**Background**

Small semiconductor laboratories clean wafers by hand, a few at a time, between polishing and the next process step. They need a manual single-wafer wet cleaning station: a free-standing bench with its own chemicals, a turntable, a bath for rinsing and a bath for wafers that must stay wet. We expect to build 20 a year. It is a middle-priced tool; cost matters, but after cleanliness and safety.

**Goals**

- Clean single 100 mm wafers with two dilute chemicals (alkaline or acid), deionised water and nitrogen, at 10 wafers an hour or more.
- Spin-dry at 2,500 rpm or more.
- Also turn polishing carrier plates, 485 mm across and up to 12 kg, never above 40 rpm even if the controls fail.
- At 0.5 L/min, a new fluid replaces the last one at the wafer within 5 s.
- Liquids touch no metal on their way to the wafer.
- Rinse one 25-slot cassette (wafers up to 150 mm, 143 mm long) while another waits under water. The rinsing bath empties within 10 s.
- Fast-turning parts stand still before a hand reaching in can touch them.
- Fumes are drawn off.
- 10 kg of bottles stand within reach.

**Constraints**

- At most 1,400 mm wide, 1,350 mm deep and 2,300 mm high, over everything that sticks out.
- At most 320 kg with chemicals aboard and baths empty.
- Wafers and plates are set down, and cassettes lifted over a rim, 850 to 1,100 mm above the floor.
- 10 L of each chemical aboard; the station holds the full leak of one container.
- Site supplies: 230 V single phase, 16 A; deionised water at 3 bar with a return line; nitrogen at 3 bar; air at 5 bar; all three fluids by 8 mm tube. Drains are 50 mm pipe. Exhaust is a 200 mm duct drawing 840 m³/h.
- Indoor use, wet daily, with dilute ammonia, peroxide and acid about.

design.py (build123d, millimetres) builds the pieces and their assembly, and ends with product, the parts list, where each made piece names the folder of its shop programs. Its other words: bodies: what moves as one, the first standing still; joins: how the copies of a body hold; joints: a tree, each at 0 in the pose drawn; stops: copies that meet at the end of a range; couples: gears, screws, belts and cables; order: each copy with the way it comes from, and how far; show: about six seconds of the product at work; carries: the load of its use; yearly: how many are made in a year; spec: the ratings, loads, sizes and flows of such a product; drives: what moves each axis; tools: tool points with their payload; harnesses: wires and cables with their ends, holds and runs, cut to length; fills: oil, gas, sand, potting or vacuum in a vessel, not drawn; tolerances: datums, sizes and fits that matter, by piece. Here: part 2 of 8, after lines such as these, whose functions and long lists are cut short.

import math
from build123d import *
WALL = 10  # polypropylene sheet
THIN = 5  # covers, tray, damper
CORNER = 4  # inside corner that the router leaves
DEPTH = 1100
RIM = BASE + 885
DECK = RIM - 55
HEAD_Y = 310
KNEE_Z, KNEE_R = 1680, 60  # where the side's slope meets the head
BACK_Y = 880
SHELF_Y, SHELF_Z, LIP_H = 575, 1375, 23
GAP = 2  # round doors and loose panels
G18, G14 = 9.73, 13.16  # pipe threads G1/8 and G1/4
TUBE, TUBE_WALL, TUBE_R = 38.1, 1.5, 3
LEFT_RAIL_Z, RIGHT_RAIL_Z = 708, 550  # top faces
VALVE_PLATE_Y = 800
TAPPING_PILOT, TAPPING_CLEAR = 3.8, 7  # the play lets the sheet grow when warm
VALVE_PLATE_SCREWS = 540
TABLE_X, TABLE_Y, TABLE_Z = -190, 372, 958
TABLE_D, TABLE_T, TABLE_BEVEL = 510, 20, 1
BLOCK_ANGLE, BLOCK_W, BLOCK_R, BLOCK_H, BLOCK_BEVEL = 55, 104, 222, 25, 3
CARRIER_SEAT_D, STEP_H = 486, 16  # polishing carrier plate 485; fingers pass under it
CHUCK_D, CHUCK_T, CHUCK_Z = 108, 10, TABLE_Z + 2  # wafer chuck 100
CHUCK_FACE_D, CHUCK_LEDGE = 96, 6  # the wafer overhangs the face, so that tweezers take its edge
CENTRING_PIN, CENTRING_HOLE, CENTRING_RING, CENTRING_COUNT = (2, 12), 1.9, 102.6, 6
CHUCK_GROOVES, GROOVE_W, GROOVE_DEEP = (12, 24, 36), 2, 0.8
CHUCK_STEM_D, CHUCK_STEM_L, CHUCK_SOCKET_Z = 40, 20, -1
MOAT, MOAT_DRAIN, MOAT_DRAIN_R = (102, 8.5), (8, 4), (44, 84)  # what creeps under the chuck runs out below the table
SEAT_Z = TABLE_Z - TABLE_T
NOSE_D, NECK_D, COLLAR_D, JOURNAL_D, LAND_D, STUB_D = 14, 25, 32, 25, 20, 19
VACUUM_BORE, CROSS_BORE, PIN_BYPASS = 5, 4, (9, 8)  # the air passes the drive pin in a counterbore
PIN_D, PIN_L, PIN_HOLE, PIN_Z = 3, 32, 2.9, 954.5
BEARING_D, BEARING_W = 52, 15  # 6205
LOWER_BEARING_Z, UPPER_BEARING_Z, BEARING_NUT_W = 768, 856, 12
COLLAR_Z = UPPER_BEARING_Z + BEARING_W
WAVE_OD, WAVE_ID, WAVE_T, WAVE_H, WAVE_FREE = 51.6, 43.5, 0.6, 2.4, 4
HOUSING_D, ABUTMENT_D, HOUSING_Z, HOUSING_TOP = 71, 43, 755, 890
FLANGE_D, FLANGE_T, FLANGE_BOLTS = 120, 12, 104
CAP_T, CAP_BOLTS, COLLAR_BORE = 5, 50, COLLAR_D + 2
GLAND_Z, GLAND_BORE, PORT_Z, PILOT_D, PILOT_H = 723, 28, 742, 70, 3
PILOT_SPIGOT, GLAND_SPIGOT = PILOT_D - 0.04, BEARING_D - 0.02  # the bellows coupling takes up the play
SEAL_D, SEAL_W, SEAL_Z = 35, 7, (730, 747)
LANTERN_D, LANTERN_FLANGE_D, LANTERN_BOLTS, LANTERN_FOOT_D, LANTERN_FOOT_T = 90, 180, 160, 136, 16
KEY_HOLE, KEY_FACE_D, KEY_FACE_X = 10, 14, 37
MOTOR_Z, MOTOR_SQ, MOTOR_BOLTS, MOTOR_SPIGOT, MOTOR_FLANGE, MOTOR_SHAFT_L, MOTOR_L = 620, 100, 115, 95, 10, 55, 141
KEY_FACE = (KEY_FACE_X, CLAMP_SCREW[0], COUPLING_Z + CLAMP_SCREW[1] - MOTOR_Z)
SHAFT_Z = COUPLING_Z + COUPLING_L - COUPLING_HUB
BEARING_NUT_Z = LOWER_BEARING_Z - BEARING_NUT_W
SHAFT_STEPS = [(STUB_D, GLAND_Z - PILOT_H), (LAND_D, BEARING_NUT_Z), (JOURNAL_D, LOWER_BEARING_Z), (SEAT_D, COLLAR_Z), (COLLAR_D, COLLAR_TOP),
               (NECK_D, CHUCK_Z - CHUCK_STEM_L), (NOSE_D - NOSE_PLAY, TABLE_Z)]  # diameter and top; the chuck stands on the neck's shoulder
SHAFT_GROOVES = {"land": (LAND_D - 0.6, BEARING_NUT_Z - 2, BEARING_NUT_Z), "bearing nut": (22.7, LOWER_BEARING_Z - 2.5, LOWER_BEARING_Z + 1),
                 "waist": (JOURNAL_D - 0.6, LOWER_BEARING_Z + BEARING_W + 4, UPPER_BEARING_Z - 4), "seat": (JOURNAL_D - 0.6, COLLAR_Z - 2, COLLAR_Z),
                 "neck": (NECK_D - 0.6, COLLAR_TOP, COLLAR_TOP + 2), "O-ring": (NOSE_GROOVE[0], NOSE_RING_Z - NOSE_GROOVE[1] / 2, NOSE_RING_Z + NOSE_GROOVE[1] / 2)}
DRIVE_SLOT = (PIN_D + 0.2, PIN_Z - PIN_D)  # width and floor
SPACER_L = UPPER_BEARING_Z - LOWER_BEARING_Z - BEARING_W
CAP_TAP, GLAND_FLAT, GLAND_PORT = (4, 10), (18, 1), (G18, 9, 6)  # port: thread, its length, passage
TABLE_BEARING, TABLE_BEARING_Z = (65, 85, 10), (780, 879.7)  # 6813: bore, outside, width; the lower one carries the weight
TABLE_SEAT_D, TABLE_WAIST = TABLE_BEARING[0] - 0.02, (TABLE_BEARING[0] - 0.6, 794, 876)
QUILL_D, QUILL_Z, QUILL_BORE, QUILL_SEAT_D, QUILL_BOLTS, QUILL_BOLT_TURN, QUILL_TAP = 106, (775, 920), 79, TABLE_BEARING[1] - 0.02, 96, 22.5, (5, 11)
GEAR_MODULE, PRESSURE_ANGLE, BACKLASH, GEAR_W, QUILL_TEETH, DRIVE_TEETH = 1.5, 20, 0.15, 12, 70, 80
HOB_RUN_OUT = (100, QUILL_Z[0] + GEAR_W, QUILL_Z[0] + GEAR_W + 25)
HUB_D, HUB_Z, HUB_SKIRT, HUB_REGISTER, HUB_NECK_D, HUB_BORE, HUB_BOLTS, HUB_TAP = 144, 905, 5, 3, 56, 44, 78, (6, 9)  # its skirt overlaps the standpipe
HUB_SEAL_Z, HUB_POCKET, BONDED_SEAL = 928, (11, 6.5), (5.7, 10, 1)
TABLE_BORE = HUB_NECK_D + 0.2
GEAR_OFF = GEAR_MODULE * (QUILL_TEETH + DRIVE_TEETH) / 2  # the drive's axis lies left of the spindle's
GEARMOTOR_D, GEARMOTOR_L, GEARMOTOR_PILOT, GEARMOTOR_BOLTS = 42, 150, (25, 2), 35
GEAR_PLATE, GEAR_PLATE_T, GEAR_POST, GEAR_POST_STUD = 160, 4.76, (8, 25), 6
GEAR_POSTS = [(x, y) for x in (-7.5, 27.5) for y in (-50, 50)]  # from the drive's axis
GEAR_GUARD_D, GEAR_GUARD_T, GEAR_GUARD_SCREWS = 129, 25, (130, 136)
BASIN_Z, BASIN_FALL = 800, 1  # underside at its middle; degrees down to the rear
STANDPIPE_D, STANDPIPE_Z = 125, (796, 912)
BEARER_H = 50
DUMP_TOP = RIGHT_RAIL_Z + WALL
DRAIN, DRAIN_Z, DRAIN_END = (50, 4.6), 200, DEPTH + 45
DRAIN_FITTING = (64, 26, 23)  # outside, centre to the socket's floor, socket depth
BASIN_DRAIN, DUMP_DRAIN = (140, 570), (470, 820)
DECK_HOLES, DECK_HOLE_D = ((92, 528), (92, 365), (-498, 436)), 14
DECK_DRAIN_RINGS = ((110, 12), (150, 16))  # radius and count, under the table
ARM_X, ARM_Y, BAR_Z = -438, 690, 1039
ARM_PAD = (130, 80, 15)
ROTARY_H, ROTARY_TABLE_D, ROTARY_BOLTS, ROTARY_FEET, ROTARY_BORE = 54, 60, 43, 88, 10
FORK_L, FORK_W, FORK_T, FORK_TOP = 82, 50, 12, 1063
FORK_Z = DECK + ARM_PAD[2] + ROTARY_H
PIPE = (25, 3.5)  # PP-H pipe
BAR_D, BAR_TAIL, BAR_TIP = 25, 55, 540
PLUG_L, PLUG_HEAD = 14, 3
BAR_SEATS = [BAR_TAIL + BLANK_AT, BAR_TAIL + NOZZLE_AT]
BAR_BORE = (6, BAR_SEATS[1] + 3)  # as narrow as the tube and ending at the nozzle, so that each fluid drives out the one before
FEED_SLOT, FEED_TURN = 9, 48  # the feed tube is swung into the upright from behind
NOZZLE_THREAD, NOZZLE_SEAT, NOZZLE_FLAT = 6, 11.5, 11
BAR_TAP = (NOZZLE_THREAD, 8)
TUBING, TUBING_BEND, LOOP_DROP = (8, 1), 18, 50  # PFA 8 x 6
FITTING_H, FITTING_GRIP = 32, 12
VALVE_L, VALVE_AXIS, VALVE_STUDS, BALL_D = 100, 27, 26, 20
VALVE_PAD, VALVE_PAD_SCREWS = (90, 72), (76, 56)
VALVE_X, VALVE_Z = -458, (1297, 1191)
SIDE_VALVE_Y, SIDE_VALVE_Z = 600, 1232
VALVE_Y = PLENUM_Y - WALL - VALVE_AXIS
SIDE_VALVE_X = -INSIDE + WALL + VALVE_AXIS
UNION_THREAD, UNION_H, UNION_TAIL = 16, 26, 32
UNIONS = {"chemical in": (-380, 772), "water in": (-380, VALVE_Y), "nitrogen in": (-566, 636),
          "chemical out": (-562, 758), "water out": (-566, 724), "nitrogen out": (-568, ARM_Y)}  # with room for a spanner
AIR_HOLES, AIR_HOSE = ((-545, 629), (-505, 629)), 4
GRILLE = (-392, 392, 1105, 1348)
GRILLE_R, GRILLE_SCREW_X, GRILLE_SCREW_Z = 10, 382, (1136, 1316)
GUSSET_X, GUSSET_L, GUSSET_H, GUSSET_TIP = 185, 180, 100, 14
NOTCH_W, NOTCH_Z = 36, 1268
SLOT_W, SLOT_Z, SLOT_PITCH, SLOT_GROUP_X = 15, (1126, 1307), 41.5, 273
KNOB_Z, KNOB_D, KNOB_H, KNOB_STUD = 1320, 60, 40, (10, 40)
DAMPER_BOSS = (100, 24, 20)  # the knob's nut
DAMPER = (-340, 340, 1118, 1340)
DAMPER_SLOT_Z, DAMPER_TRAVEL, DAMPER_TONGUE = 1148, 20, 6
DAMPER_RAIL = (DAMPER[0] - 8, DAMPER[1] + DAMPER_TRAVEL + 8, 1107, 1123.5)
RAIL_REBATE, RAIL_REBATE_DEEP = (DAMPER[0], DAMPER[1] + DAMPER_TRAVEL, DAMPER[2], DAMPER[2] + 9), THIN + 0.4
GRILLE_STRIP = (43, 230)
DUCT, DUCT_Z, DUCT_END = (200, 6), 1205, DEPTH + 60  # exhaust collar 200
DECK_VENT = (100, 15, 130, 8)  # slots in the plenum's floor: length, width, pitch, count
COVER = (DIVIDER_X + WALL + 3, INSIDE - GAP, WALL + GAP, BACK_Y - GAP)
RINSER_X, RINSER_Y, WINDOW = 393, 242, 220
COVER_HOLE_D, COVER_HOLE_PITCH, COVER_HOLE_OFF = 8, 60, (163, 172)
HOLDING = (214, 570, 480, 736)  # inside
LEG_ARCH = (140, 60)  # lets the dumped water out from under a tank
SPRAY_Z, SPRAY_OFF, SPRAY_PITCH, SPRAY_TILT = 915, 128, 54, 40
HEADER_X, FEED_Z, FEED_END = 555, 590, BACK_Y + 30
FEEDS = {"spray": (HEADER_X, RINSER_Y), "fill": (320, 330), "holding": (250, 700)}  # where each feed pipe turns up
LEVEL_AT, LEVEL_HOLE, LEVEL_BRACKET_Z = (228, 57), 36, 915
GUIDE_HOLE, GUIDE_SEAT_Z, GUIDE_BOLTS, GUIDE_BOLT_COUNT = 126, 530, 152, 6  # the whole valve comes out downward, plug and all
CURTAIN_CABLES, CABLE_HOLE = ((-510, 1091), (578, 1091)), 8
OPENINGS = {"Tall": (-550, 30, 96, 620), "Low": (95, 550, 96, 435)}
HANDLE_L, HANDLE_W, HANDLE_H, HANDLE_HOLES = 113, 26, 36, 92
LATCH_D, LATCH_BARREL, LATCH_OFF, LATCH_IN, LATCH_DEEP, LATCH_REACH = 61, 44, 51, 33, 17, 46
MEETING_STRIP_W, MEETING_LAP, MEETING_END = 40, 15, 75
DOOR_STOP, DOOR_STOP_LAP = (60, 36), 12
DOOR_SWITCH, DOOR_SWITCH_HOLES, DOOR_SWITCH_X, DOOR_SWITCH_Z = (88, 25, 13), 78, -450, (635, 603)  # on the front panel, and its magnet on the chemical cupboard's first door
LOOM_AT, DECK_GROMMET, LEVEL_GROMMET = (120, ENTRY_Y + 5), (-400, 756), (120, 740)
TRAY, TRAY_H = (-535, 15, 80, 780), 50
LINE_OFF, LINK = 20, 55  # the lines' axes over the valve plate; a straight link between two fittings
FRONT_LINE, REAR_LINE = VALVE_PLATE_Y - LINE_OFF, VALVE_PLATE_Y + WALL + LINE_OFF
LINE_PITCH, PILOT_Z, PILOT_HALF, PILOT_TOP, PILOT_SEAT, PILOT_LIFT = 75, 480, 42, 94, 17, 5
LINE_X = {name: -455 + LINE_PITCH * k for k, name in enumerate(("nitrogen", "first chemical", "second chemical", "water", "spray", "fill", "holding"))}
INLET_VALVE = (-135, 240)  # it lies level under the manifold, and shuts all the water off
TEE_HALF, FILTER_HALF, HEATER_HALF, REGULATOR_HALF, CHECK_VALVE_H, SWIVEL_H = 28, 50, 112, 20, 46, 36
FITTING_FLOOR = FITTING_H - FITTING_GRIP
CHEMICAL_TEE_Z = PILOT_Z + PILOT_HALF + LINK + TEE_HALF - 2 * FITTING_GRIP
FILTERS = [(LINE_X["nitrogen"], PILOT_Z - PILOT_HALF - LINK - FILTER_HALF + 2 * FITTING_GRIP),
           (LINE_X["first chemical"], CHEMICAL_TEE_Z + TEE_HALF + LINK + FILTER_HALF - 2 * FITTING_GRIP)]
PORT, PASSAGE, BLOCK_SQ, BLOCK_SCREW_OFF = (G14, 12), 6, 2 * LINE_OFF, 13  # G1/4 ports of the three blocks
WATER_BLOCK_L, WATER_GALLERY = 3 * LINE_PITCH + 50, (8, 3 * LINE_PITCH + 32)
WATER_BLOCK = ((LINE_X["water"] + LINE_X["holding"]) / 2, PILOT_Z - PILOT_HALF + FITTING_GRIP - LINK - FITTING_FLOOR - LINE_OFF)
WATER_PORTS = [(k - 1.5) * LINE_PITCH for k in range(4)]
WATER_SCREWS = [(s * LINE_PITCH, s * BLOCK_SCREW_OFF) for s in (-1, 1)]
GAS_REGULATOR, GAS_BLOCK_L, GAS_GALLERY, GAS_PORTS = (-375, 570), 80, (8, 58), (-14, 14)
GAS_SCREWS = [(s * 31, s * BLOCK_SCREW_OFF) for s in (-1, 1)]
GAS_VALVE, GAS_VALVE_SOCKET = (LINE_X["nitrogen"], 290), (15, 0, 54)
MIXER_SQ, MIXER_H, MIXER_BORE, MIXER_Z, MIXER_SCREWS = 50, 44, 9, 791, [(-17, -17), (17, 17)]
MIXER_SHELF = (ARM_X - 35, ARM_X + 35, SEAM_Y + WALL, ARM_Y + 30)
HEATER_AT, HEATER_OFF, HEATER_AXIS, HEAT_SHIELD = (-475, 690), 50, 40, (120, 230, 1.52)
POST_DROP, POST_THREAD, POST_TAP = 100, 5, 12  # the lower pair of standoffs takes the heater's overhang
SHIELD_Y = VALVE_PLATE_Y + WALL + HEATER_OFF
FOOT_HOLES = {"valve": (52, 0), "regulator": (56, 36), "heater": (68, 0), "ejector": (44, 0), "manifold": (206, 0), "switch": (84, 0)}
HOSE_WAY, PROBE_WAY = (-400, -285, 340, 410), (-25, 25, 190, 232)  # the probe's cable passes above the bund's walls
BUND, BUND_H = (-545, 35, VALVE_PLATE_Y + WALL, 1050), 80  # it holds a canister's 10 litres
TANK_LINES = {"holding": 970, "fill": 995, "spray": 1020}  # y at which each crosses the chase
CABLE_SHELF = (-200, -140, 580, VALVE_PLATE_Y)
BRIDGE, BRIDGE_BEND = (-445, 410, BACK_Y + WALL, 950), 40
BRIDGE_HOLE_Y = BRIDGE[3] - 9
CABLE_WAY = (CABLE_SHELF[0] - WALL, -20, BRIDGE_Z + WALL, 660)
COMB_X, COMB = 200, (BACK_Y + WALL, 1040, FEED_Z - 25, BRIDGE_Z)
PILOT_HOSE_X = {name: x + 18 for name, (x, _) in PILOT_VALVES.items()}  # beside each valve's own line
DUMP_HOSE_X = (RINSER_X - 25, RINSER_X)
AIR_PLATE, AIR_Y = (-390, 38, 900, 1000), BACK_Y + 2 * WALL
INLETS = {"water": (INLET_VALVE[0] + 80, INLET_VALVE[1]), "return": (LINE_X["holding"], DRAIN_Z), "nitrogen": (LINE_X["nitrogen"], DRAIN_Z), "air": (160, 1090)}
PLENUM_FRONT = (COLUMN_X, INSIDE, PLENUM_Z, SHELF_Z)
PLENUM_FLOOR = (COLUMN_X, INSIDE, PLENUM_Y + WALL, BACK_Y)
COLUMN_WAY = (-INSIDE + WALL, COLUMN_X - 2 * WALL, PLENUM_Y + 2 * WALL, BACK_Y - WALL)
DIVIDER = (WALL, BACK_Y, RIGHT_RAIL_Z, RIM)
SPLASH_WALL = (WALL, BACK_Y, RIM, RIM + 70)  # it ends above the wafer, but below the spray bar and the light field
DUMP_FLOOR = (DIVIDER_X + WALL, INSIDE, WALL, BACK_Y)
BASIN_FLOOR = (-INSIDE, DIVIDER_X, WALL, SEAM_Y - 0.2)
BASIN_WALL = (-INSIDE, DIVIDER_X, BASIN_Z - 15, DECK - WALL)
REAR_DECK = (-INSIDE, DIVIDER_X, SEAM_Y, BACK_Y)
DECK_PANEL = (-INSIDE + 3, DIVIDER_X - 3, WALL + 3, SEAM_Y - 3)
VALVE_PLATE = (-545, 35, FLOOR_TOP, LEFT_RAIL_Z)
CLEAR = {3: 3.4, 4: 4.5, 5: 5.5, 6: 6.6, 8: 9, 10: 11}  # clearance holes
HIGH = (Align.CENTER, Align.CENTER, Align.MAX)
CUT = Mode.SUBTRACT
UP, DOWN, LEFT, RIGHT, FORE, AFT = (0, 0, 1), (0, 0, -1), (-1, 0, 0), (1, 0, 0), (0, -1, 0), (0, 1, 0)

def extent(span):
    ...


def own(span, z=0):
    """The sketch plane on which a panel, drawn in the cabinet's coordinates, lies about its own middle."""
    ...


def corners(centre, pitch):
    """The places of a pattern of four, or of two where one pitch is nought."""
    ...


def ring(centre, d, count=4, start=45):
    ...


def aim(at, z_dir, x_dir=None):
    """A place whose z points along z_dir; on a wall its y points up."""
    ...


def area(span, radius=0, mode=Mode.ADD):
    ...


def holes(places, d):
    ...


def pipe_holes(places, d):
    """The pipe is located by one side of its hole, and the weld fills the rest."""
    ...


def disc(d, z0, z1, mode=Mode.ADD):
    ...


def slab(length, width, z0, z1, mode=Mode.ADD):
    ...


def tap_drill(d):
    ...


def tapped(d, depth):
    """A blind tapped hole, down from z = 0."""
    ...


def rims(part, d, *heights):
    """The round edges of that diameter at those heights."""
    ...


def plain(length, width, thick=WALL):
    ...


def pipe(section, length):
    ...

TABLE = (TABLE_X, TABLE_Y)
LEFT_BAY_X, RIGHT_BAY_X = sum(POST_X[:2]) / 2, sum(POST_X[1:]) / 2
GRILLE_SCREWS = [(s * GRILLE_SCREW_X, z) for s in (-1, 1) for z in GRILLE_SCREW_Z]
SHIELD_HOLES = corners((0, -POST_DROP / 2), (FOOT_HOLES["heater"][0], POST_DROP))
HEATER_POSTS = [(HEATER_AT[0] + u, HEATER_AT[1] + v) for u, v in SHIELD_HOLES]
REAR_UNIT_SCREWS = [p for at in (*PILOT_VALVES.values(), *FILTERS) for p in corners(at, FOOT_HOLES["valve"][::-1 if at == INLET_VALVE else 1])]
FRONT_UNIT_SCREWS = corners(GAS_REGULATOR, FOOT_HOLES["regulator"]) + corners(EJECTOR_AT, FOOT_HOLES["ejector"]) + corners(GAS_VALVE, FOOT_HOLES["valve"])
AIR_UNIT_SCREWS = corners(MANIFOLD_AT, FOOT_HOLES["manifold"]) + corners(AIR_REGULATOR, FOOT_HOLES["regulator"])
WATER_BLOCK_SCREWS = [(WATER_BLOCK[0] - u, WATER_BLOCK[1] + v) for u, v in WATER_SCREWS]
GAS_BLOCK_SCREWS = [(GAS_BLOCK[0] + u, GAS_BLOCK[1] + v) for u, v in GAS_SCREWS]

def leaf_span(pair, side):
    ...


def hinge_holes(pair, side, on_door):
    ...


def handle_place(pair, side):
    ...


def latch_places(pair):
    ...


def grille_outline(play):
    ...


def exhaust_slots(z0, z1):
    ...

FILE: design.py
def make_plenum_front():
    with BuildPart() as front:
        with BuildSketch(own(PLENUM_FRONT)):
            area(PLENUM_FRONT)
            add(grille_outline(GAP), mode=CUT)
            holes([p for z in VALVE_Z for p in corners((VALVE_X, z), VALVE_PAD_SCREWS)], 4)
            holes(CURTAIN_CABLES, CABLE_HOLE)
        extrude(amount=WALL)
    return front.part


def make_plenum_floor():
    length, width, pitch, count = DECK_VENT
    with BuildPart() as floor:
        with BuildSketch():
            Rectangle(*extent(PLENUM_FLOOR))
            with GridLocations(pitch, 1, count, 1):
                SlotOverall(length, width, mode=CUT)
        extrude(amount=WALL)
    return floor.part


def make_grille():
    with BuildPart() as grille:
        with BuildSketch(own(GRILLE)):
            add(grille_outline(0))
            exhaust_slots(*SLOT_Z)
            with Locations((DAMPER_TRAVEL / 2, KNOB_Z)):
                SlotCenterToCenter(DAMPER_TRAVEL, KNOB_STUD[0] + 0.5, mode=CUT)
            holes(GRILLE_SCREWS, CLEAR[5])
        extrude(amount=WALL)
    return grille.part


def make_grille_strip():
    with BuildPart() as strip:
        with BuildSketch():
            Rectangle(*GRILLE_STRIP)
            holes(corners((GRILLE_SCREW_X - GRILLE[1] - GAP, 0), (0, GRILLE_SCREW_Z[1] - GRILLE_SCREW_Z[0])), 5)
        extrude(amount=WALL)
    return strip.part


def make_damper():
    """Slides behind the grille; its bars shut the slots."""
    with BuildPart() as damper:
        with BuildSketch(own(DAMPER)):
            area(DAMPER)
            exhaust_slots(DAMPER_SLOT_Z, SLOT_Z[1])
            for x in (-GUSSET_X, GUSSET_X):
                area((x - NOTCH_W / 2, x + NOTCH_W / 2, NOTCH_Z, SHELF_Z), CORNER, CUT)
            holes([(0, KNOB_Z)], CLEAR[KNOB_STUD[0]])
        extrude(amount=WALL)
        chamfer(damper.edges().filter_by(Axis.Z).group_by(Axis.Y)[0], 3)
        with BuildSketch(own(DAMPER)):  # rebate that leaves a tongue for the rail
            area((*DAMPER[:3], DAMPER[2] + DAMPER_TONGUE))
        extrude(amount=WALL - THIN, mode=CUT)
    return damper.part


def make_damper_boss():
    with BuildPart() as boss:
        with BuildSketch():
            RectangleRounded(*DAMPER_BOSS[:2], CORNER)
            holes([(0, 0)], KNOB_STUD[0])
        extrude(amount=DAMPER_BOSS[2])
    return boss.part


def make_damper_rail():
    with BuildPart() as rail:
        with BuildSketch(own(DAMPER_RAIL)):
            area(DAMPER_RAIL)
        extrude(amount=WALL)
        with BuildSketch(own(DAMPER_RAIL, WALL)):  # the rebate's ends stop the damper
            area(RAIL_REBATE, 2.5)
        extrude(amount=-RAIL_REBATE_DEEP, mode=CUT)
    return rail.part


def make_exhaust_duct():
    return pipe(DUCT, DUCT_END - BACK_Y)


def make_switch_pad():
    with BuildPart() as pad:
        with BuildSketch():
            RectangleRounded(FOOT_HOLES["switch"][0] + 20, 60, CORNER)
            holes(corners((0, 0), FOOT_HOLES["switch"]), 4)
        extrude(amount=WALL)
    return pad.part


# ---- Decks and basins


def make_divider():
    with BuildPart() as divider:
        with BuildSketch(own(DIVIDER)):
            area(DIVIDER)
            holes([LEVEL_GROMMET], CABLE_HOLE)  # above the highest water
        extrude(amount=WALL)
    return divider.part


def make_splash_wall():
    """Keeps what the wafer throws off out of the baths; its front end follows the slope of the sides."""
    y0, y1, z0, z1 = SPLASH_WALL
    with BuildPart() as wall:
        with BuildSketch(own(SPLASH_WALL)):
            Polygon((y0, z0), (y1, z0), (y1, z1), (y0 + (z1 - z0) * (HEAD_Y - WALL) / (KNEE_Z - RIM), z1), align=None)
        extrude(amount=WALL)
    return wall.part


def make_basin_floor():
    with BuildPart() as floor:
        with BuildSketch(own(BASIN_FLOOR)):
            area(BASIN_FLOOR)
            pipe_holes([TABLE], STANDPIPE_D)
            pipe_holes([BASIN_DRAIN], DRAIN[0])
        extrude(amount=WALL)
    return floor.part


def make_basin_wall():
    return plain(*extent(BASIN_WALL))


def make_standpipe():
    return pipe((STANDPIPE_D, THIN), STANDPIPE_Z[1] - STANDPIPE_Z[0])


def make_deck_bearer():
    return plain(extent(REAR_DECK)[0], BEARER_H)


def make_cover_bearer():
    return plain(extent(DUMP_FLOOR)[0], BEARER_H)


def make_deck_panel():
    with BuildPart() as deck:
        with BuildSketch(own(DECK_PANEL)):
            area(DECK_PANEL, CORNER)
            holes([TABLE], HUB_D + 6)  # it lifts out over the hub
            holes(DECK_HOLES, DECK_HOLE_D)
            for radius, count in DECK_DRAIN_RINGS:
                holes(ring(TABLE, 2 * radius, count), COVER_HOLE_D)
        extrude(amount=WALL)
    return deck.part


def make_rear_deck():
    with BuildPart() as deck:
        with BuildSketch(own(REAR_DECK)):
            area(REAR_DECK)
            area(COLUMN_WAY, WALL, CUT)
            holes(UNIONS.values(), UNION_THREAD)
            holes([*AIR_HOLES, DECK_GROMMET], CABLE_HOLE)
            holes([(ARM_X, ARM_Y)], ROTARY_BORE + 4)
        extrude(amount=WALL)
    return deck.part


def make_dump_floor():
    with BuildPart() as floor:
        with BuildSketch(own(DUMP_FLOOR)):
            area(DUMP_FLOOR)
            holes([(RINSER_X, RINSER_Y)], GUIDE_HOLE)
            pipe_holes([DUMP_DRAIN], DRAIN[0])
        extrude(amount=WALL)
    return floor.part


def make_basin_downpipe():
    return pipe(DRAIN, BASIN_Z + THIN - DRAIN_Z - DRAIN_FITTING[1])


def make_dump_downpipe():
    return pipe(DRAIN, DUMP_TOP - DRAIN_Z - DRAIN_FITTING[1])


def make_basin_drain_pipe():
    return pipe(DRAIN, DRAIN_END - BASIN_DRAIN[1] - DRAIN_FITTING[1])


def make_dump_drain_pipe():
    return pipe(DRAIN, DRAIN_END - DUMP_DRAIN[1] - DRAIN_FITTING[1])


def make_tray_floor():
    return plain(*extent(TRAY), THIN)


def make_tray_side():
    return plain(extent(TRAY)[1], TRAY_H - THIN, THIN)


def make_tray_end():
    return plain(extent(TRAY)[0] - 2 * THIN, TRAY_H - THIN, THIN)


def make_bund_side():  # with the valve plate and the floor it catches what drips behind the plate
    return plain(extent(BUND)[1] - WALL, BUND_H)


def make_bund_end():
    return plain(extent(BUND)[0], BUND_H)


def make_valve_plate():
    with BuildPart() as plate:
        with BuildSketch(own(VALVE_PLATE)):
            area(VALVE_PLATE)
            holes(REAR_UNIT_SCREWS + FRONT_UNIT_SCREWS, 4)
            holes(HEATER_POSTS, POST_THREAD)
            holes(WATER_BLOCK_SCREWS + GAS_BLOCK_SCREWS, 5)
            holes(corners((LEFT_BAY_X, LEFT_RAIL_Z - TUBE / 2), (VALVE_PLATE_SCREWS, 0)), TAPPING_CLEAR)
            holes([INLETS["nitrogen"]], 20)
            for way in (CABLE_WAY, HOSE_WAY, PROBE_WAY):
                area(way, WALL, CUT)
        extrude(amount=WALL)
    return plate.part


def make_air_plate():
    with BuildPart() as plate:
        with BuildSketch(own(AIR_PLATE)):
            area(AIR_PLATE, CORNER)
            holes(AIR_UNIT_SCREWS, 4)
        extrude(amount=WALL)
    return plate.part


def make_tube_comb():  # the three tank lines lie in its slots
    with BuildPart() as comb:
        with BuildSketch(own(COMB)):
            area(COMB)
            with Locations(*[(y, COMB[3]) for y in TANK_LINES.values()]):
                SlotCenterToCenter(2 * (COMB[3] - FEED_Z), TUBING[0] + 0.2, rotation=90, mode=CUT)
        extrude(amount=WALL)
    return comb.part


def make_cable_shelf():
    return plain(*extent(CABLE_SHELF))


def make_cable_bridge():  # from the valve plate to the back wall; the air hoses are a push fit in its holes
    with BuildPart() as bridge:
        with BuildSketch(own(BRIDGE)) as outline:
            area(BRIDGE)
            area((*CABLE_SHELF[:2], VALVE_PLATE_Y + WALL, BRIDGE[3]))
            fillet([v for v in outline.vertices().group_by(Axis.Y)[1] if BRIDGE[0] + 1 < v.X < BRIDGE[1] - 1], BRIDGE_BEND)
            for places, d in ((PILOT_HOSE_X.values(), AIR_HOSE), (DUMP_HOSE_X, PUSH_IN_TUBE)):
                holes([(x, BRIDGE_HOLE_Y) for x in places], d)
        extrude(amount=WALL)
    return bridge.part


def make_mixer_shelf():
    with BuildPart() as shelf:
        with BuildSketch(own(MIXER_SHELF)):
            area(MIXER_SHELF)
            with Locations((ARM_X, ARM_Y)):
                holes([(0, 0)], 26)
                holes(MIXER_SCREWS, 5)
        extrude(amount=WALL)
    return shelf.part


def ports(places, reach):
    """G1/4 ports, each with its passage."""
    with Locations(*places):
        tapped(*PORT)
        disc(PASSAGE, -reach, 0, CUT)


def port_block(length, width, height, screws):
    with BuildSketch() as outline:
        RectangleRounded(length, width, 2)
        holes(screws, CLEAR[5])
    extrude(outline.sketch, amount=height)


def make_water_manifold():
    """The water loop runs through it from end to end, so that no branch stands still"""
    with BuildPart() as manifold:
        port_block(WATER_BLOCK_L, BLOCK_SQ, BLOCK_SQ, WATER_SCREWS)
        ports([aim((x, LINE_OFF, LINE_OFF), AFT) for x in WATER_PORTS] + [aim((x, -LINE_OFF, LINE_OFF), FORE) for x in WATER_PORTS[::3]], LINE_OFF)
        with Locations(aim((-WATER_BLOCK_L / 2, 0, LINE_OFF), LEFT)):
            tapped(*PORT)
            disc(WATER_GALLERY[0], -WATER_GALLERY[1], 0, CUT)
    return manifold.part


def make_gas_block():
    """Shares the regulated nitrogen between the two canisters, and carries the relief valve"""
    with BuildPart() as block:
        port_block(GAS_BLOCK_L, BLOCK_SQ, BLOCK_SQ, GAS_SCREWS)
        ports([Pos(x, 0, BLOCK_SQ) for x in GAS_PORTS] + [aim((0, LINE_OFF, LINE_OFF), AFT)], LINE_OFF)
        with Locations(aim((-GAS_BLOCK_L / 2, 0, LINE_OFF), LEFT)):
            tapped(*PORT)
            disc(GAS_GALLERY[0], -GAS_GALLERY[1], 0, CUT)
    return block.part


def make_mixing_block():
    """Chemical from below, water from behind and nitrogen from the left meet in one point, under the outlet to the bar"""
    with BuildPart() as block:
        port_block(MIXER_SQ, MIXER_SQ, MIXER_H, MIXER_SCREWS)
        ports([Pos(0, 0, MIXER_H), aim((0, 0, 0), DOWN)], MIXER_H / 2)
        disc(MIXER_BORE, 0, MIXER_H, CUT)
        ports([aim((-MIXER_SQ / 2, 0, MIXER_H / 2), LEFT), aim((0, MIXER_SQ / 2, MIXER_H / 2), AFT)], MIXER_SQ / 2)
    return block.part


def make_heat_shield():  # stands between the heater and the valve plate
    with BuildPart() as shield:
        with BuildSketch():
            RectangleRounded(*HEAT_SHIELD[:2], WALL)
            holes(SHIELD_HOLES, CLEAR[POST_THREAD])
        extrude(amount=HEAT_SHIELD[2])
    return shield.part


# ---- Doors


def door(pair, side):
    span = leaf_span(pair, side)
    with BuildPart() as leaf:
        with BuildSketch(own(span)):
            area(span, CORNER)
            holes(hinge_holes(pair, side, True), 4)
            holes(corners(handle_place(pair, side), (0, HANDLE_HOLES)), CLEAR[5])
            if side < 0:
                holes(latch_places(pair), LATCH_BARREL + 0.4)
        extrude(amount=WALL)
    return leaf.part


def make_tall_left_door():
    return door("Tall", -1)


def make_tall_right_door():
    return door("Tall", 1)


def make_low_left_door():
    return door("Low", -1)


def make_low_right_door():
    return door("Low", 1)


def make_tall_meeting_strip():  # the latched leaf shuts on it and so holds the other
    return plain(MEETING_STRIP_W, extent(OPENINGS["Tall"])[1] - 2 * MEETING_END, THIN)


def make_low_meeting_strip():
    return plain(MEETING_STRIP_W, extent(OPENINGS["Low"])[1] - 2 * MEETING_END, THIN)


def make_door_stop():
    return plain(*DOOR_STOP)


def make_door_switch_pad():
    with BuildPart() as pad:
        with BuildSketch():
            RectangleRounded(DOOR_SWITCH[0] + 6, DOOR_SWITCH[1], CORNER)
            holes(corners((0, 0), (DOOR_SWITCH_HOLES, 0)), 4)
        extrude(amount=WALL)
    return pad.part


# ---- Turntable and spindle


def level(z):
    """Lets a spindle piece whose origin lies at height z be drawn in heights over the floor."""
    return Locations((0, 0, -z))


def make_table():
    with BuildPart() as table:
        disc(TABLE_D, 0, TABLE_T)
        disc(TABLE_BORE, 0, TABLE_T, CUT)
        disc(MOAT[0], TABLE_T - MOAT[1], TABLE_T, CUT)
        chamfer(rims(table, TABLE_D, 0), TABLE_BEVEL)
        with PolarLocations(HUB_BOLTS / 2, 4, 45):
            Hole(CLEAR[6] / 2)
        with PolarLocations(MOAT_DRAIN_R[0], 4):
            Hole(MOAT_DRAIN[0] / 2)
        with BuildSketch():  # grooves lead the drains out over the hub
            with PolarLocations(sum(MOAT_DRAIN_R) / 2, 4):
                SlotCenterToCenter(MOAT_DRAIN_R[1] - MOAT_DRAIN_R[0], MOAT_DRAIN[0])
        extrude(amount=MOAT_DRAIN[1], mode=CUT)
    return table.part


def make_locating_block():
    """Its step carries a carrier plate and its rim centres it; the origin lies on the table's edge."""
    with BuildPart() as block:
        with Locations((-TABLE_D / 2, 0)):
            disc(TABLE_D, 0, BLOCK_H)
            disc(CARRIER_SEAT_D, STEP_H, BLOCK_H, CUT)
            disc(2 * BLOCK_R, 0, STEP_H, CUT)
        chamfer(rims(block, CARRIER_SEAT_D, BLOCK_H), BLOCK_BEVEL)
        slab(BLOCK_W, BLOCK_W, 0, BLOCK_H, Mode.INTERSECT)
    return block.part


def make_chuck():
    with BuildPart() as chuck:
        disc(CHUCK_D, 0, CHUCK_LEDGE)
        disc(CHUCK_FACE_D, 0, CHUCK_T)
        disc(CHUCK_STEM_D, -CHUCK_STEM_L, 0)
        disc(NOSE_D, -CHUCK_STEM_L, CHUCK_SOCKET_Z, CUT)
        disc(VACUUM_BORE, CHUCK_SOCKET_Z, CHUCK_T, CUT)
        chamfer(rims(chuck, CHUCK_FACE_D, CHUCK_T), 0.4)
        chamfer(rims(chuck, NOSE_D, -CHUCK_STEM_L), 0.8)
        with BuildSketch(Plane.XY.offset(CHUCK_T)):  # grooves spread the suction
            for radius in CHUCK_GROOVES[::-1]:
                Circle(radius + GROOVE_W / 2)
                Circle(radius - GROOVE_W / 2, mode=CUT)
            for turn in (0, 90):
                Rectangle(2 * CHUCK_GROOVES[-1], GROOVE_W, rotation=turn)
        extrude(amount=-GROOVE_DEEP, mode=CUT)
        with PolarLocations(CENTRING_RING / 2, CENTRING_COUNT):
            Hole(CENTRING_HOLE / 2)
        with Locations(aim((0, 0, PIN_Z - CHUCK_Z), RIGHT)):
            Cylinder(PIN_HOLE / 2, CHUCK_STEM_D, mode=CUT)
    return chuck.part


def make_spindle_shaft():
    bottoms = [SHAFT_Z] + [top for _, top in SHAFT_STEPS]
    with BuildPart() as shaft:
        with level(SHAFT_Z):
            for (d, top), bottom in zip(SHAFT_STEPS, bottoms):
                disc(d, bottom, top)
            with Locations((0, 0, bottoms[1])):
                Cone(STUB_D / 2, LAND_D / 2, 2, align=HIGH)  # leads the seals' lips on
            for d, bottom, top in SHAFT_GROOVES.values():
                disc(COLLAR_D, bottom, top, CUT)
                disc(d, bottom, top)
        for d, z, size in ((STUB_D, SHAFT_Z, 0.8), (JOURNAL_D, BEARING_NUT_Z, 1.2), (*SHAFT_STEPS[-2], 1.2), (*SHAFT_STEPS[-1], 0.8)):
            chamfer(rims(shaft, d, z - SHAFT_Z), size)
        with level(SHAFT_Z):
            disc(VACUUM_BORE, PORT_Z - CROSS_BORE, TABLE_Z, CUT)
            with Locations(aim((0, 0, PORT_Z), RIGHT)):
                Cylinder(CROSS_BORE / 2, LAND_D, mode=CUT)
            disc(PIN_BYPASS[0], TABLE_Z - PIN_BYPASS[1], TABLE_Z, CUT)
            slab(NOSE_D, *DRIVE_SLOT, TABLE_Z, CUT)
    return shaft.part


def make_hub():
    """Carries the table on the quill, roofs the standpipe, and seals on the spindle's neck"""
    with BuildPart() as hub:
        with level(HUB_Z):
            disc(HUB_D, HUB_Z, SEAT_Z)
            disc(HUB_NECK_D, SEAT_Z, TABLE_Z)
            disc(HUB_D - 2 * HUB_SKIRT, HUB_Z, QUILL_Z[1] - HUB_REGISTER, CUT)
            disc(QUILL_D + 0.04, HUB_Z, QUILL_Z[1], CUT)
            disc(HUB_BORE, HUB_SEAL_Z + SEAL_W + 1, TABLE_Z, CUT)
            disc(SEAL_D, HUB_SEAL_Z, TABLE_Z, CUT)
            disc(GLAND_BORE, HUB_Z, TABLE_Z, CUT)
        for d, z in ((HUB_NECK_D, TABLE_Z), (SEAL_D, HUB_SEAL_Z + SEAL_W + 1), (QUILL_D + 0.04, QUILL_Z[1] - HUB_REGISTER)):
            chamfer(rims(hub, d, z - HUB_Z), 0.6)
        with Locations((0, 0, SEAT_Z - HUB_Z)):
            with PolarLocations(HUB_BOLTS / 2, 4, 45):
                tapped(*HUB_TAP)
            with PolarLocations(QUILL_BOLTS / 2, 4, QUILL_BOLT_TURN):
                CounterBoreHole(CLEAR[5] / 2, HUB_POCKET[0] / 2, HUB_POCKET[1])
    return hub.part


def gear_outline(teeth):
    """Involute teeth, one of them on +x."""
    pitch, pressure = GEAR_MODULE * teeth / 2, math.radians(PRESSURE_ANGLE)
    root, tip = pitch - 1.25 * GEAR_MODULE, pitch + GEAR_MODULE

    def flank(radius, side):
        roll = math.acos(pitch * math.cos(pressure) / radius)
        half = (math.pi * GEAR_MODULE / 2 - BACKLASH) / (2 * pitch) + math.tan(pressure) - pressure - math.tan(roll) + roll
        return radius * math.cos(half), side * radius * math.sin(half)

    with BuildSketch() as tooth:
        with BuildLine():
            for side in (-1, 1):
                ThreePointArc(*[flank(radius, side) for radius in (root, pitch, tip)])
            ThreePointArc(flank(tip, -1), (tip, 0), flank(tip, 1))
            Polyline(flank(root, -1), (root - GEAR_MODULE, 0), flank(root, 1))
        make_face()
    with BuildSketch() as outline:
        Circle(root + 0.01)
        with PolarLocations(0, teeth):
            add(tooth.sketch)
    return outline.sketch


def quill_blank():
    (bottom, top), (lower, upper), width = QUILL_Z, TABLE_BEARING_Z, TABLE_BEARING[2]
    with BuildPart() as blank:
        with level(bottom):
            disc(GEAR_MODULE * (QUILL_TEETH + 2), bottom, bottom + GEAR_W)
            disc(*HOB_RUN_OUT)
            disc(QUILL_D, HOB_RUN_OUT[2], top)
            disc(QUILL_BORE, bottom, top, CUT)
            disc(QUILL_SEAT_D, bottom, lower + width, CUT)
            disc(QUILL_SEAT_D, upper, top, CUT)
            disc(TABLE_BEARING[1] + 1, upper + width + 3, top, CUT)
        chamfer(rims(blank, QUILL_SEAT_D, 0) + rims(blank, QUILL_D, top - bottom), 0.6)
    return blank.part


def make_table_quill():
    """Turns on two bearings round the spindle's housing, with its gear below the basin"""
    with BuildPart() as quill:
        add(quill_blank())
        with BuildSketch():
            Circle(FLANGE_D / 2)
            add(gear_outline(QUILL_TEETH), mode=CUT)
        extrude(amount=GEAR_W, mode=CUT)
        with Locations((0, 0, QUILL_Z[1] - QUILL_Z[0])), PolarLocations(QUILL_BOLTS / 2, 4, QUILL_BOLT_TURN):
            tapped(*QUILL_TAP)
    return quill.part


def gear_case(screw_hole):
    """The outline that the gear plate and the guard share, hollowed round the spindle."""
    with BuildSketch() as outline:
        RectangleRounded(GEAR_PLATE, GEAR_PLATE, 6)
        holes([(GEAR_OFF, 0)], FLANGE_D + 4)
        holes(corners((0, 0), GEAR_GUARD_SCREWS), screw_hole)
    return outline.sketch


def make_gear_plate():
    with BuildPart() as plate:
        with BuildSketch():
            add(gear_case(4))
            holes([(0, 0)], GEARMOTOR_PILOT[0] + 0.2)
            holes(ring((0, 0), GEARMOTOR_BOLTS), CLEAR[4])
            holes(GEAR_POSTS, 5)
        extrude(amount=GEAR_PLATE_T)
    return plate.part


def make_gear_guard():  # with the basin's floor over it, it shuts the gears in
    with BuildPart() as guard:
        with BuildSketch():
            add(gear_case(CLEAR[4]))
            holes([(0, 0)], GEAR_GUARD_D)
        extrude(amount=GEAR_GUARD_T)
    return guard.part


def make_bearing_spacer():
    return pipe((COLLAR_D, (COLLAR_D - JOURNAL_D - 0.2) / 2), SPACER_L)


def make_spindle_housing():
    """One bore takes both spindle bearings: the lower stands on the gland, and the wave washer under the lip presses on the upper. The table's bearings sit outside"""
    height = HOUSING_TOP - HOUSING_Z
    with BuildPart() as housing:
        disc(FLANGE_D, 0, FLANGE_T)
        with level(HOUSING_Z):
            disc(HOUSING_D, HOUSING_Z, TABLE_BEARING_Z[0])
            disc(TABLE_SEAT_D, HOUSING_Z, TABLE_WAIST[1])
            disc(*TABLE_WAIST)
            disc(TABLE_SEAT_D, TABLE_WAIST[2], HOUSING_TOP)
            disc(BEARING_D, HOUSING_Z, COLLAR_Z + WAVE_H, CUT)
        Hole(COLLAR_BORE / 2)
        chamfer(rims(housing, BEARING_D, 0) + rims(housing, TABLE_SEAT_D, height), 0.8)
        with Locations((0, 0, height)), PolarLocations(CAP_BOLTS / 2, 4, 45):
            tapped(*CAP_TAP)
        with PolarLocations(FLANGE_BOLTS / 2, 4, 45):
            Hole(CLEAR[6] / 2)
    return housing.part


def make_spindle_cap():  # keeps the table's bearings on the housing
    with BuildPart() as cap:
        disc(HOUSING_D, 0, CAP_T)
        Hole(COLLAR_BORE / 2)
        with PolarLocations(CAP_BOLTS / 2, 4, 45):
            Hole(CLEAR[4] / 2)
    return cap.part


def make_vacuum_gland():
    """Holds two lip seals, with the vacuum port between them"""
    with BuildPart() as gland:
        with level(GLAND_Z):
            disc(FLANGE_D, GLAND_Z, HOUSING_Z)
            disc(PILOT_SPIGOT, GLAND_Z - PILOT_H, GLAND_Z)
            disc(GLAND_SPIGOT, HOUSING_Z, LOWER_BEARING_Z)
            disc(ABUTMENT_D, HOUSING_Z, LOWER_BEARING_Z, CUT)
            disc(SEAL_D, GLAND_Z - PILOT_H, SEAL_Z[0] + SEAL_W, CUT)
            disc(SEAL_D, SEAL_Z[1], HOUSING_Z, CUT)
            disc(GLAND_BORE, GLAND_Z, HOUSING_Z, CUT)
        chamfer(rims(gland, SEAL_D, -PILOT_H, HOUSING_Z - GLAND_Z) + rims(gland, PILOT_SPIGOT, -PILOT_H) + rims(gland, GLAND_SPIGOT, LOWER_BEARING_Z - GLAND_Z), 0.6)
        with Locations(aim((0, FLANGE_D / 2 - GLAND_FLAT[1], PORT_Z - GLAND_Z), AFT)):
            disc(GLAND_FLAT[0], 0, 2 * GLAND_FLAT[1], CUT)
            tapped(*GLAND_PORT[:2])
            disc(GLAND_PORT[2], -FLANGE_D / 2, 0, CUT)
        with PolarLocations(FLANGE_BOLTS / 2, 4, 45):
            Hole(CLEAR[6] / 2)
    return gland.part


def make_motor_lantern():
    height = GLAND_Z - MOTOR_Z
    with BuildPart() as lantern:
        disc(LANTERN_D, 0, height)
        disc(LANTERN_FOOT_D, 0, LANTERN_FOOT_T)
        disc(LANTERN_FLANGE_D, height - FLANGE_T, height)
        disc(PILOT_D, 0, height, CUT)
        disc(MOTOR_SPIGOT, 0, PILOT_H + 1, CUT)
        chamfer(rims(lantern, MOTOR_SPIGOT, 0) + rims(lantern, PILOT_D, height), 0.6)
        with PolarLocations(MOTOR_BOLTS / 2, 4, 45):
            disc(8, 0, LANTERN_FOOT_T, CUT)
        with PolarLocations(FLANGE_BOLTS / 2, 4, 45):
            disc(6, height - FLANGE_T, height, CUT)
        with PolarLocations(LANTERN_BOLTS / 2, 4, 45):
            disc(CLEAR[8], height - FLANGE_T, height, CUT)
        with Locations(aim(KEY_FACE, RIGHT)):  # for the key of the coupling's clamp screw
            disc(KEY_HOLE, -KEY_FACE_X, 0, CUT)
            disc(KEY_FACE_D, 0, LANTERN_D / 2 - KEY_FACE_X, CUT)
    return lantern.part


def make_lantern_plug():  # closes the key hole
    with BuildPart() as plug:
        disc(KEY_FACE_D - 1, 0, 3)
        disc(KEY_HOLE, -5, 0)
        chamfer(rims(plug, KEY_FACE_D - 1, 3) + rims(plug, KEY_HOLE, -5), 0.8)
        slab(KEY_HOLE - 2, 1.6, 1, 3, CUT)
    return plug.part


# ---- Swing arm; its bar is drawn along z, and lies along x when parked


def make_arm_pad():
    with BuildPart() as pad:
        with BuildSketch():
            RectangleRounded(*ARM_PAD[:2], CORNER)
            holes(corners((0, 0), (ROTARY_FEET, 0)), 6)
            holes([(0, 0)], ROTARY_BORE + 4)
        extrude(amount=ARM_PAD[2])
    return pad.part


def make_fork_base():
    with BuildPart() as base:
        with BuildSketch():
            Rectangle(FORK_L, FORK_W)
            holes(ring((0, 0), ROTARY_BOLTS), CLEAR[6])
            holes([(0, 0)], ROTARY_BORE)
        extrude(amount=FORK_T)
    return base.part


def make_fork_upright():
    """Its origin lies on the bar's axis."""
    with BuildPart() as upright:
        with BuildSketch() as outline:
            area((-FORK_W / 2, FORK_W / 2, FORK_Z + FORK_T - BAR_Z, FORK_TOP - BAR_Z))
            fillet(outline.vertices().group_by(Axis.Y)[-1], 6)
            holes([(0, 0)], BAR_D + 0.2)
            with Locations((FORK_W / 2, -LOOP_DROP)):
                SlotCenterToCenter(FORK_W, FEED_SLOT, mode=CUT)
        extrude(amount=FORK_T)
        with Locations(aim((0, 0, FORK_T / 2), AFT)):
            disc(5, 0, FORK_TOP - BAR_Z, CUT)  # set screw
    return upright.part

def make_spray_bar():
    with BuildPart() as bar:
        disc(BAR_D, 0, BAR_TAIL + BAR_TIP)
        disc(BAR_BORE[0], 0, BAR_BORE[1], CUT)
        with Locations(aim((0, 0, 0), DOWN)):
            tapped(*PORT)
        with Locations(*[aim((NOZZLE_SEAT, 0, z), RIGHT) for z in BAR_SEATS]):
            disc(NOZZLE_FLAT, 0, BAR_D, CUT)
            tapped(*BAR_TAP)
            disc(tap_drill(NOZZLE_THREAD), -NOZZLE_SEAT, 0, CUT)
    return bar.part


def make_pipe_plug():
    bore = PIPE[0] - 2 * PIPE[1]
    with BuildPart() as plug:
        disc(PIPE[0], 0, PLUG_HEAD)
        disc(bore - 0.1, -PLUG_L, 0)
        chamfer(rims(plug, PIPE[0], PLUG_HEAD) + rims(plug, bore - 0.1, -PLUG_L), 0.8)
    return plug.part


def make_inlet_bush():
    with BuildPart() as bush:
        add(make_pipe_plug())
        Hole(G14 / 2)
    return bush.part


def make_valve_pad():
    with BuildPart() as pad:
        with BuildSketch():
            RectangleRounded(*VALVE_PAD, CORNER)
            holes(corners((0, 0), VALVE_PAD_SCREWS), CLEAR[4])
        extrude(amount=WALL)
        with Locations(*corners((0, 0), (VALVE_STUDS, 0))):
            disc(CLEAR[4], 0, WALL, CUT)
            disc(9, 0, 4, CUT)
    return pad.part


def tube_routes():
    """The corners of each formed tube, from the floor of one fitting to the floor of the next."""
    port, deck = VALVE_L / 2 + FITTING_H - FITTING_GRIP, DECK + UNION_H - FITTING_GRIP
    upper, lower = VALVE_Z
    down = {name: [(*at, deck + 32), (*at, deck)] for name, at in UNIONS.items()}
    tail, turn = ARM_X - BAR_TAIL - FITTING_H, deck + 36
    return {
        "Chemical supply tube": [(VALVE_X + port, VALVE_Y, upper), (-340, VALVE_Y, upper), (-300, 764, 1040), (-298, UNIONS["chemical in"][1], turn),
                                 (*UNIONS["chemical in"], turn), down["chemical in"][1]],
        "Water supply tube": [(VALVE_X + port, VALVE_Y, lower), (-338, VALVE_Y, lower), (-306, VALVE_Y, 1040), (-304, VALVE_Y, turn), (*UNIONS["water in"], turn), down["water in"][1]],
        "Chemical delivery tube": [(VALVE_X - port, VALVE_Y, upper), (UNIONS["chemical out"][0], VALVE_Y, upper), (*UNIONS["chemical out"], lower + 40), down["chemical out"][1]],
        "Water delivery tube": [(VALVE_X - port, VALVE_Y, lower), (UNIONS["water out"][0], VALVE_Y, lower), (*UNIONS["water out"], lower - 90), down["water out"][1]],
        # it passes behind the light curtain's last beam
        "Nitrogen supply tube": [(SIDE_VALVE_X, SIDE_VALVE_Y - port, SIDE_VALVE_Z), (SIDE_VALVE_X, 484, SIDE_VALVE_Z), (-543, 496, 1165), (-543, 590, 1075), *down["nitrogen in"]],
        "Nitrogen delivery tube": [(SIDE_VALVE_X, SIDE_VALVE_Y + port, SIDE_VALVE_Z), (SIDE_VALVE_X, 706, SIDE_VALVE_Z), (*UNIONS["nitrogen out"], 1120), down["nitrogen out"][1]],
        # back under the bar and down the air table's hollow shaft, so that nothing bends as the arm swings
        "Bar feed tube": [(tail + FITTING_GRIP, ARM_Y, BAR_Z), (tail - TUBING_BEND - 5, ARM_Y, BAR_Z), (tail - TUBING_BEND - 5, ARM_Y, BAR_Z - LOOP_DROP),
                          (ARM_X, ARM_Y, BAR_Z - LOOP_DROP), (ARM_X, ARM_Y, MIXER_Z + MIXER_H + SWIVEL_H - FITTING_GRIP)],
    }


def hidden_routes():
    """The same for the lines under the deck"""
    grip, mixer = FITTING_GRIP, MIXER_Z + MIXER_H / 2
    deck, wall, check = DECK - UNION_TAIL + grip, DEPTH - UNION_TAIL + grip, CHECK_VALVE_H - grip
    valve, turn = PILOT_Z + PILOT_HALF - grip, 2 * TUBING_BEND
    heater = (HEATER_AT[0], SHIELD_Y + HEAT_SHIELD[2] + HEATER_AXIS)
    line = {name: (x, REAR_LINE) for name, x in LINE_X.items()}

    def crank(start, z0, across, end, z1):
        return [(*start, z0), (*start, across), (*end, across), (*end, z1)]

    def to_tank(name):
        x, y = FEEDS[name][0], TANK_LINES[name]
        return [(*line[name], valve), (*line[name], FEED_Z), (LINE_X[name], y, FEED_Z), (x, y, FEED_Z), (x, FEED_END + PLUG_HEAD + FITTING_FLOOR, FEED_Z)]

    (gas, gas_z), (inlet_x, inlet_z) = GAS_VALVE, INLET_VALVE
    return {
        "Water inlet tube": [(INLETS["water"][0], wall, inlet_z), (INLETS["water"][0], REAR_LINE, inlet_z), (inlet_x + PILOT_HALF - grip, REAR_LINE, inlet_z)],
        "Manifold feed tube": [(inlet_x - PILOT_HALF + grip, REAR_LINE, inlet_z), (*line["water"], inlet_z), (*line["water"], WATER_BLOCK[1] - LINE_OFF - FITTING_FLOOR)],
        "Water loop tube": [(LINE_X["holding"], wall, DRAIN_Z), (*line["holding"], DRAIN_Z), (*line["holding"], WATER_BLOCK[1] - LINE_OFF - check)],
        "Water riser tube": crank(line["water"], valve, 760, UNIONS["water in"], deck),
        "Spray line tube": to_tank("spray"),
        "Fill line tube": to_tank("fill"),
        "Holding line tube": to_tank("holding"),
        "Chemical branch tube": [(*line["second chemical"], valve), (*line["second chemical"], CHEMICAL_TEE_Z), (LINE_X["first chemical"] + TEE_HALF - grip, REAR_LINE, CHEMICAL_TEE_Z)],
        "Chemical riser tube": crank(line["first chemical"], FILTERS[1][1] + FILTER_HALF - grip, 790, UNIONS["chemical in"], deck),
        "Nitrogen inlet tube": [(gas, wall, DRAIN_Z), (gas, REAR_LINE + TEE_HALF - grip, DRAIN_Z)],
        "Nitrogen branch tube": [(*line["nitrogen"], DRAIN_Z + TEE_HALF - grip), (*line["nitrogen"], FILTERS[0][1] - FILTER_HALF + grip)],
        "Gas valve tube": [(gas, REAR_LINE - TEE_HALF + grip, DRAIN_Z), (gas, FRONT_LINE, DRAIN_Z), (gas, FRONT_LINE, gas_z - PILOT_HALF + grip)],
        "Regulator feed tube": [(gas, FRONT_LINE, gas_z + PILOT_HALF - grip), (gas, FRONT_LINE, GAS_REGULATOR[1]),
                                (GAS_REGULATOR[0] - REGULATOR_HALF - FITTING_FLOOR, FRONT_LINE, GAS_REGULATOR[1])],
        "Cold nitrogen tube": crank(line["nitrogen"], valve, 550, heater, HEATER_AT[1] - HEATER_HALF + grip),
        "Warm nitrogen tube": crank(heater, HEATER_AT[1] + HEATER_HALF - grip, deck - turn, UNIONS["nitrogen in"], deck),
        "Chemical mixing tube": crank(UNIONS["chemical out"], deck, MIXER_Z - check - turn, (ARM_X, ARM_Y), MIXER_Z - check),
        "Water mixing tube": [(*UNIONS["water out"], deck), (*UNIONS["water out"], mixer), (ARM_X, 796, mixer), (ARM_X, ARM_Y + MIXER_SQ / 2 + check, mixer)],
        "Nitrogen mixing tube": [(*UNIONS["nitrogen out"], deck), (*UNIONS["nitrogen out"], mixer), (ARM_X - MIXER_SQ / 2 - check, ARM_Y, mixer)],
    }


DECK_ROUTES, HIDDEN_ROUTES = tube_routes(), hidden_routes()
ROUTES = DECK_ROUTES | HIDDEN_ROUTES


def formed_tube(name):
    points = [Vector(p) - Vector(ROUTES[name][0]) for p in ROUTES[name]]
    with BuildPart() as tube:
        with BuildLine() as path:
            FilletPolyline(*points, radius=TUBING_BEND) if len(points) > 2 else Line(*points)
        with BuildSketch(Plane((0, 0, 0), z_dir=points[1])):
            Circle(TUBING[0] / 2)
            Circle(TUBING[0] / 2 - TUBING[1], mode=CUT)
        sweep(path=path.line)
    return tube.part


def make_chemical_supply_tube():
    return formed_tube("Chemical supply tube")


def make_water_supply_tube():
    return formed_tube("Water supply tube")


def make_nitrogen_supply_tube():
    return formed_tube("Nitrogen supply tube")


def make_chemical_delivery_tube():
    return formed_tube("Chemical delivery tube")


def make_water_delivery_tube():
    return formed_tube("Water delivery tube")


def make_nitrogen_delivery_tube():
    return formed_tube("Nitrogen delivery tube")


def make_bar_feed_tube():
    return formed_tube("Bar feed tube")


def make_water_inlet_tube():
    return formed_tube("Water inlet tube")


def make_manifold_feed_tube():
    return formed_tube("Manifold feed tube")


def make_water_loop_tube():
    return formed_tube("Water loop tube")


def make_water_riser_tube():
    return formed_tube("Water riser tube")


def make_spray_line_tube():
    return formed_tube("Spray line tube")


def make_fill_line_tube():
    return formed_tube("Fill line tube")


def make_holding_line_tube():
    return formed_tube("Holding line tube")


def make_chemical_branch_tube():
    return formed_tube("Chemical branch tube")


def make_chemical_riser_tube():
    return formed_tube("Chemical riser tube")


def make_nitrogen_inlet_tube():
    return formed_tube("Nitrogen inlet tube")


def make_nitrogen_branch_tube():
    return formed_tube("Nitrogen branch tube")


def make_gas_valve_tube():
    return formed_tube("Gas valve tube")


def make_regulator_feed_tube():
    return formed_tube("Regulator feed tube")


def make_cold_nitrogen_tube():
    return formed_tube("Cold nitrogen tube")


def make_warm_nitrogen_tube():
    return formed_tube("Warm nitrogen tube")


def make_chemical_mixing_tube():
    return formed_tube("Chemical mixing tube")


def make_water_mixing_tube():
    return formed_tube("Water mixing tube")


def make_nitrogen_mixing_tube():
    return formed_tube("Nitrogen mixing tube")


def make_link_tube():
    return pipe(TUBING, LINK)


# ---- Dump rinser and holding tank


def make_tank_cover():
    row = [(k - 1.5) * COVER_HOLE_PITCH for k in range(4)]
    with BuildPart() as lid:
        with BuildSketch(own(COVER)):
            area(COVER, CORNER)
            area(HOLDING, CORNER, CUT)
            holes([LEVEL_AT], LEVEL_HOLE)
            with Locations((RINSER_X, RINSER_Y)):
                RectangleRounded(WINDOW, WINDOW, CORNER, mode=CUT)
                holes([(s * COVER_HOLE_OFF[0], v) for s in (-1, 1) for v in row] + [(u, -COVER_HOLE_OFF[1]) for u in row], COVER_HOLE_D)
        extrude(amount=WALL)
    return lid.part


def tank_side(width, top, pipes=()):
    """Runs down to the dump basin's floor as a leg; the origin lies in the middle of its foot."""
    with BuildPart() as side:
        with BuildSketch():
            area((-width / 2, width / 2, 0, top - DUMP_TOP))
            RectangleRounded(LEG_ARCH[0], 2 * LEG_ARCH[1], 20, mode=CUT)
            for u in pipes:
                pipe_holes([(u, SPRAY_Z - DUMP_TOP)], PIPE[0])
        extrude(amount=WALL)
    return side.part
